Laboratories and builders of small fluid devices need to join soft tubing to the female luer ports on stopcocks, filters and flow cells. They need a straight male luer to hose barb connector, bought in bags and fitted by hand without tools or a hose clamp.

The tubing is normally fitted first, so connecting the port must not twist the line. A push-in grip is enough for most sets. Some buyers will want a joint that locks, but the others should not have to handle anything extra.

Samples, water, 70% ethanol and dilute bleach run through the connector in either direction. It is normally used once, after sterilising by steam, ethylene oxide or gamma rays.

The maker is a cleanroom plastics moulder. There is no labour for trimming seals or for assembly, and about 1,000 press hours a year are free.

| Target or limit | Value |
|---|---|
| Yearly volume | 500,000 |
| Room beside neighbouring ports | 12 mm diameter, 32 mm length |
| Tubing | Soft PVC or silicone, 4.76 mm (3/16 inch) bore |
| Port | ISO 80369-7 female: mouth 4.270 to 4.315 mm, taper 6% on diameter |
| Male cone, same standard | 3.970 to 4.072 mm diameter at 0.75 mm from the tip; 4.376 to 4.476 mm at 7.5 mm; bore 2.9 mm at most |
| Working pressure, no clamp | 3 bar |
| Push to seat in port | 40 N at most |
| Straight pull held by port | 23 N at least |
| Push to fit tubing | 60 N at most |
| Pull held by tubing joint | 50 N at least |
| Side load at the tubing end | 3 N |
| Pressure drop, water at 1 l/min | 0.2 bar at most |
| Service temperature | 0 to 66 °C |
| Steam sterilising | 121 °C |

# The design

## What the two joints must carry

The connector is a short pipe with a different seal at each end. At 3 bar the liquid pushes the port off with 0.3 MPa x 14.5 mm² = 4.3 N, taken on a 4.29 mm socket mouth. That is small beside the 23 N pull. Hands load the part more than pressure does: fitting the tubing, pulling it off, and a hanging line that bends the connector where it leaves the port.

Both seals must also come out of the mould finished. A parting seam along either one would be a leak path, and there is no labour to remove it. This settles much of the shape.

## Gripping the port without twisting the line

| Option | Result |
|---|---|
| Cone inside a fixed threaded collar | Locks, but the connector and its tubing must turn with the thread. The thread also usually needs an unscrewing core. |
| Cone with a loose threaded collar fitted at the factory | Locks without twisting, but adds a second piece and an assembly step to every connector. |
| Plain cone, with a place behind it for a snap-on ring | One piece. Holds by its taper, and buyers who need a lock could add a ring once one is developed and proved. **Chosen.** |

The cone is 8.0 mm long and grows from 3.98 to 4.46 mm. It measures 4.025 mm at the first gauge plane and 4.43 mm at the second, close to the middle of both bands.

In a socket with a 4.29 mm mouth it touches after (4.29 - 3.98) / 0.06 = 5.2 mm. A further 0.3 mm of wedging gives 0.018 mm of interference on diameter. The half angle is 1.7 degrees and the friction angle about 14 degrees, so the cone stays wedged by itself.

With a friction of 0.25, holding 25 N takes a push of 25 x (0.25 + 0.03) / (0.25 - 0.03) = 32 N. The friction is an assumption to be tested.

For the ring, a bead rises to 4.7 mm behind the cone, followed by a 4.1 mm waist. The bead's rear edge stays sharp to hold a ring. Its front starts about 2.5 mm clear of the seated port's mouth, or 2.1 mm with the widest mouth, so the taper is the only stop. A ramp leads from the waist up to a 4.7 mm neck.

## One large barb or several small ones

A row of small barbs spreads the grip, but a slide drawing off over the nose can form only the first. The crests behind it would have to be cut in the split mould halves, which puts a seam across each one. A single barb can be formed in an unsplit insert that parts exactly at its crest, so I choose one.

A single crest has to grip hard without a clamp:

| Crest | Stretch of the 4.76 mm bore | Step down to the 5.4 mm shank |
|---|---|---|
| 6.2 mm | 30% | 0.4 mm a side |
| 6.6 mm, chosen | 39% | 0.6 mm a side |

The larger crest costs more push and limits the connector to soft tubing. For dry, soft PVC the estimates are 45 N to fit the tubing and 70 N to pull it off; silicone has yet to be worked out.

The barb is 4.9 mm long and flares in a hollow curve from a slim nose. A 0.5 mm nose radius leaves an end face about 4.05 mm across, which enters the 4.76 mm bore freely. The crest is left sharp because it is both the seal line and the edge that bites when the tubing is pulled.

The 8.0 mm shank behind it widens from 5.4 to 6.5 mm, so the tubing's end is gripped and side loads are kept off the crest. A 10.0 mm flange stops the tubing after 12.9 mm and gives the fingers something to push against.

## A passage that can be cored from both ends

The narrowest point is 2.1 mm. At 1 l/min the water runs there at 16.7 ml/s / 3.46 mm² = 4.8 m/s, a velocity head of 0.12 bar. At 1.8 mm the head would nearly double, to 0.21 bar.

One core pin of about 2.2 mm right through 27.4 mm would be 12 diameters long and easily bent by the melt. It would also leave 2.2 mm of plastic under the crest. I use two pins that meet in the neck:

- **Luer side:** 2.1 mm at the throat, opening to 2.35 mm at the tip.
- **Barb side:** 3.4 mm, opening to 3.7 mm at the nose.
- **Between them:** a 2 mm long funnel that ends at mid-flange. It leaves no ledge to trap liquid and cores out the flange's hub.

Each bore has 0.6 degrees of draft towards its own mouth. Behind the end radii, the wall is 0.8 mm at the luer tip and 0.7 mm at the barb's nose. It is about 1.0 mm at the waist and 1.5 mm under the crest. The nose radius thins the barb's lip to about 0.2 mm at its end face, so filling and handling damage must be checked there.

## Bending at the port

A 3 N side load at the nose acts 18.7 mm from the bead's root. The waist there has a section modulus of 6.2 mm³, so the stress is 3 x 18.7 / 6.2 = 9 MPa. The cone at the port's mouth is thicker but further from the load, and also sees about 9 MPa.

The bead's root has a 0.15 mm radius, because a larger one would take up the flat face that a ring bears on. With a notch factor of about 2, the local stress is 18 MPa against a yield of about 30 MPa at room temperature. At 66 °C the yield is much lower and may fall below that local stress. The warm case has to be worked out with the chosen grade's yield and tested, and the waist thickened if it fails.

## Material and mould

Polycarbonate is stiffer and clearer, but ethanol can crack it under the steady stress of a wedged joint. Nylon takes up water and swells, which would shift the cone's size. Polypropylene resists water, ethanol and dilute bleach, and stands 121 °C when unloaded. It must be a radiation-stabilised medical grade, since ordinary grades turn brittle after gamma rays. It is left uncoloured.

| Piece | Count | Material | Process |
|---|---|---|---|
| Body | 1 | Medical polypropylene, natural | Injection moulding, two cavities, two slides |

With an estimated 12 s cycle, two cavities need 500,000 / 2 x 12 s = 833 hours a year. One cavity would need 1,667.

The process asks this of the shape:

- One slide forms the cone and bead unsplit, and parts at the bead's rear edge.
- The opposite slide forms the barb unsplit, and parts at the crest.
- The two mould halves form everything between, where seams do no harm. The flange faces have 0.5 degrees of draft.
- The gate sits on the flange's rim, away from both seals.
- The slides draw the core pins while the halves still hold the flange.

## From mould to port

There are no bought parts. The shop cuts off the runner, lets shrinkage settle, gauges the cone, leak-tests samples and bags the parts. The user pushes on the tubing, sterilises the set and then seats the cone. There is no ring to add yet; once one is released, it would be snapped on first.

## Check against the brief

| Target | Verdict |
|---|---|
| 500,000 a year in 1,000 press hours | To be tested: 833 hours if the estimated 12 s cycle holds |
| 12 mm diameter, 32 mm length | Met: 10.0 and 27.4 mm |
| Cone sizes and bore | Met as drawn: 4.025 and 4.43 mm; bore 2.35 mm at the tip. Mould shrinkage must hold the cone within about 0.05 mm |
| 4.76 mm soft tubing | To be tested at the 39% stretch; firm tubing is not suited |
| 3 bar, no clamp | Sealing to be tested. Strength is ample: about 2 MPa of hoop stress at three times pressure, in the shank just behind the crest, against a yield of about 30 MPa at room temperature |
| Seat with 40 N or less, hold 23 N | To be tested; worked at 32 and 25 N without pressure. At 3 bar the port must hold 23 + 4.3 = 27.3 N, which takes a push of 35 N |
| Fit tubing with 60 N or less, hold 50 N | To be tested on PVC and silicone; estimated at 45 and 70 N for PVC only |
| 3 N side load | To be tested at 66 °C, and for the cone's grip under side load; strength is enough for short loads at room temperature |
| 0.2 bar at 1 l/min | To be tested in both directions; estimated at 0.15 bar |
| 0 to 66 °C | To be tested under pressure |
| Steam at 121 °C | To be tested, with the port unmated but the tubing on, since it squeezes the hot barb; its seal and grip must be checked afterwards |
| Ethanol, bleach, ethylene oxide and gamma rays | To be tested on moulded parts; the material is chosen for them |
| No twisting of the line | Met: the cone goes in with a straight push |
| Locking joint for some buyers | Missed as supplied: there is room for a ring, but the ring is a separate article still to be proved. Before a locking version is released, the ring must be developed with its own mould, tested for its snap over the bead and its hold on the port, and bagged apart for those who want it. The model shows only the connector and doesn't yet include the ring |

The weak spots follow from these choices. Without a ring this is a slip joint, and a firm pull frees it. A hot wedged cone creeps loose, so the set should be autoclaved unmated, and the hold left after hours at 66 °C must be measured before release. A line that hangs for long needs its own support, unless a creep test shows that the connector bears the 3 N steadily; that question is still open. A scratch on the cone or crest can become a leak.

design.py (build123d, millimetres) builds the pieces and their assembly, and ends with product, the parts list, where each made piece names the folder of its shop programs. Its other words: order: each copy with the way it comes from, and how far; stands: false if it is held, hung or bolted down; part_of: the larger machine; yearly: how many are made in a year; spec: the ratings, loads, sizes and flows of such a product.

FILE: design.py
"""Male luer to 3/16 inch hose barb connector: one moulding in natural polypropylene."""
from math import radians, tan

from build123d import *


# Male luer cone, ISO 80369-7
LUER_TIP_D = 3.98
LUER_TAPER = 0.06
LUER_L = 8.0
LUER_TIP_R = 0.25

# Bead with a square back, waist, and ramp up to the neck: room for a snap-on lock ring.
# The product has no ring, and holds as a slip luer.
BEAD_FRONT_D = 4.6
BEAD_D = 4.7
BEAD_L = 0.7
BEAD_LEAD = 0.1
BEAD_ROOT_R = 0.15
WAIST_D = 4.1
WAIST_L = 1.1
RAMP_L = 1.1
RAMP_R = 2.0
NECK_D = 4.7
NECK_L = 2.4
NECK_ROOT_R = 0.2

# Flange: finger grip and tubing stop
FLANGE_D = 10.0
FLANGE_T = 1.2
FLANGE_EDGE_R = 0.15
FLANGE_DRAFT = 0.5  # degrees on both faces

# Shank and barb for soft tubing of 4.76 (3/16 inch) bore; both flare in an arc.
SHANK_ROOT_D = 6.5
SHANK_MID_D = 5.65
SHANK_D = 5.4
SHANK_L = 8.0
SHANK_ROOT_R = 0.5
CREST_D = 6.6
BARB_MID_D = 5.45
NOSE_D = 5.05
BARB_L = 4.9
NOSE_R = 0.5

# Passage: two bores that open towards their mouths, and a funnel in the neck that cores out the flange's hub
THROAT_D = 2.1
BARB_BORE_D = 3.4
FUNNEL_L = 2.0
FUNNEL_R = 1.5
BORE_DRAFT = 0.6  # degrees

# Heights above the luer tip
BEAD_Z = LUER_L + BEAD_L
RAMP_Z = BEAD_Z + WAIST_L
NECK_Z = RAMP_Z + RAMP_L
FLANGE_Z = NECK_Z + NECK_L
SHANK_Z = FLANGE_Z + FLANGE_T
CREST_Z = SHANK_Z + SHANK_L
LENGTH = CREST_Z + BARB_L
GRIP_Z = FLANGE_Z + FLANGE_T / 2
FUNNEL_Z = GRIP_Z
THROAT_Z = FUNNEL_Z - FUNNEL_L


def corner(sketch, point):
    """The corner of a half section that lies at (radius, height)."""
    return sketch.vertices().sort_by_distance((*point, 0))[0]


def passage():
    """The room that the liquid runs through, from the luer tip to the barb's nose."""
    spread = tan(radians(BORE_DRAFT))
    luer_mouth = (THROAT_D / 2 + spread * THROAT_Z, 0)
    throat = (THROAT_D / 2, THROAT_Z)
    funnel = (BARB_BORE_D / 2, FUNNEL_Z)
    barb_mouth = (BARB_BORE_D / 2 + spread * (LENGTH - FUNNEL_Z), LENGTH)
    with BuildPart() as room:
        with BuildSketch(Plane.XZ) as section:
            with BuildLine():
                Polyline((0, 0), luer_mouth, throat, funnel, barb_mouth, (0, LENGTH), close=True)
            make_face()
            fillet(corner(section, funnel), FUNNEL_R)
        revolve(axis=Axis.Z)
    return room.part


def make_body():
    tip = (LUER_TIP_D / 2, 0)
    cone_root = ((LUER_TIP_D + LUER_TAPER * LUER_L) / 2, LUER_L)
    bead = [(BEAD_FRONT_D / 2, LUER_L + BEAD_LEAD), (BEAD_D / 2, BEAD_Z)]
    bead_root = (WAIST_D / 2, BEAD_Z)
    ramp = [(WAIST_D / 2, RAMP_Z), (NECK_D / 2, NECK_Z)]
    neck_root = (NECK_D / 2, FLANGE_Z)
    lean = tan(radians(FLANGE_DRAFT))
    rim = [(FLANGE_D / 2, FLANGE_Z + lean * (FLANGE_D - NECK_D) / 2),
           (FLANGE_D / 2, SHANK_Z - lean * (FLANGE_D - SHANK_ROOT_D) / 2)]
    shank_root = (SHANK_ROOT_D / 2, SHANK_Z)
    shank_end = (SHANK_D / 2, CREST_Z)
    crest = (CREST_D / 2, CREST_Z)
    nose = (NOSE_D / 2, LENGTH)
    with BuildPart() as body:
        with BuildSketch(Plane.XZ) as section:
            with BuildLine():
                Polyline((0, 0), tip, cone_root, *bead, bead_root, *ramp, neck_root, *rim, shank_root)
                ThreePointArc(shank_root, (SHANK_MID_D / 2, SHANK_Z + SHANK_L / 2), shank_end)
                Line(shank_end, crest)
                ThreePointArc(crest, (BARB_MID_D / 2, CREST_Z + BARB_L / 2), nose)
                Polyline(nose, (0, LENGTH), (0, 0))
            make_face()
            # The crest stays sharp to seal and hold the hose, and the bead's rear edge to hold a ring
            fillet(corner(section, tip), LUER_TIP_R)
            fillet(corner(section, bead_root), BEAD_ROOT_R)
            fillet([corner(section, point) for point in ramp], RAMP_R)
            fillet(corner(section, neck_root), NECK_ROOT_R)
            fillet([corner(section, point) for point in rim], FLANGE_EDGE_R)
            fillet(corner(section, shank_root), SHANK_ROOT_R)
            fillet(corner(section, nose), NOSE_R)
        revolve(axis=Axis.Z)
        add(passage(), mode=Mode.SUBTRACT)
    return body.part


if __name__ == "__main__":
    assembly = Compound(children=[
        Location((0, 0, 0)) * make_body(),  # Body-1
    ])

# Use: travels in mm, forces in N
RATED_BAR = 3
HOSE_ON_N = 45  # soft PVC hose, dry, without a clamp
HOSE_OFF_N = 70
HOSE_TRAVEL = SHANK_L + BARB_L
SOCKET_MOUTH_D = 4.29  # female luer, ISO 80369-7
LUER_ENTRY = round((SOCKET_MOUTH_D - LUER_TIP_D) / LUER_TAPER, 1)
LUER_WEDGE = 0.3
LUER_TRAVEL = round(LUER_ENTRY + LUER_WEDGE, 1)
LUER_FRICTION = 0.25  # polypropylene on a plastic socket, dry
LUER_OFF_N = 25  # the pull that a slip luer bears, ISO 80369-7
LUER_ON_N = round(LUER_OFF_N * (LUER_FRICTION + LUER_TAPER / 2) / (LUER_FRICTION - LUER_TAPER / 2))
BY_FLANGE = {"grip": "Body-1", "at": [0, -FLANGE_D / 2, GRIP_Z]}

product = {
    "name": "Male luer to 3/16 inch hose barb connector",
    "yearly": 500000,
    "pieces": {"Body": {"folder": "body", "material": "PP medical", "finish": "translucent white plastic"}},
    "order": [{"put": ["Body-1"]}],
    "stands": False,  # the female port and the hose hold it
    "part_of": "tubing set",
    "spec": {
        "size": [FLANGE_D, FLANGE_D, LENGTH],
        "grams": 0.4,
        "mates": [["Body-1", "luer male"]],
        "wetted": ["Body-1"],
        "meets": ["water", "ethanol", "bleach", "autoclave"],
        "range_c": [0, 121],  # 121 C only in the autoclave, unmated; under pressure 66 C at most
        "bar": RATED_BAR,
        "flows": [{"of": "water", "bar": RATED_BAR, "in": [0, 0, LENGTH - 1], "out": [0, 0, 1], "bore": 2}],
        "loads": [
            {"in": "Body-1", "bar": RATED_BAR},
            {"on": "Body-1", "newtons": HOSE_ON_N, "way": [0, 0, -1], "at": [CREST_D / 2, 0, CREST_Z]},
            {"on": "Body-1", "newtons": HOSE_OFF_N, "way": [0, 0, 1], "at": [CREST_D / 2, 0, CREST_Z]},
        ],
        "acts": [
            {"act": "lift", "mate": "bench", "from": 0, "to": 50, **BY_FLANGE, "by": ["weight"],
             "curve": [[0, 0.004], [50, 0.004]], "source": "worked"},
            {"act": "hose on barb", "mate": "hose 4.76 bore", "from": 0, "to": HOSE_TRAVEL, **BY_FLANGE,
             "by": ["hose stretched over the barb and rubbing on the shank"],
             "curve": [[0, 0], [BARB_L / 2, 10], [BARB_L, 28], [BARB_L + 1.5, 26], [HOSE_TRAVEL, HOSE_ON_N]], "source": "worked"},
            # A straight push and a straight pull; a slight twist eases both
            {"act": "luer slip", "mate": "luer female", "from": 0, "to": LUER_TRAVEL, **BY_FLANGE,
             "by": ["cone wedging in the socket"],
             "curve": [[0, 0], [LUER_ENTRY, 0.2], [LUER_TRAVEL, LUER_ON_N]], "source": "worked"},
            {"act": "luer slip off", "mate": "luer female", "from": LUER_TRAVEL, "to": 0, **BY_FLANGE,
             "by": ["friction of the wedged cone"],
             "curve": [[LUER_TRAVEL, LUER_OFF_N], [LUER_ENTRY, 0.2], [0, 0]], "source": "worked"},
            {"act": "hose off barb", "mate": "hose 4.76 bore", "from": HOSE_TRAVEL, "to": 0, **BY_FLANGE,
             "by": ["crest biting into the hose"],
             "curve": [[HOSE_TRAVEL, 0], [HOSE_TRAVEL - 1.5, HOSE_OFF_N], [BARB_L + 1, 40], [BARB_L - 1, 8], [0, 0]], "source": "worked"},
        ],
    },
}
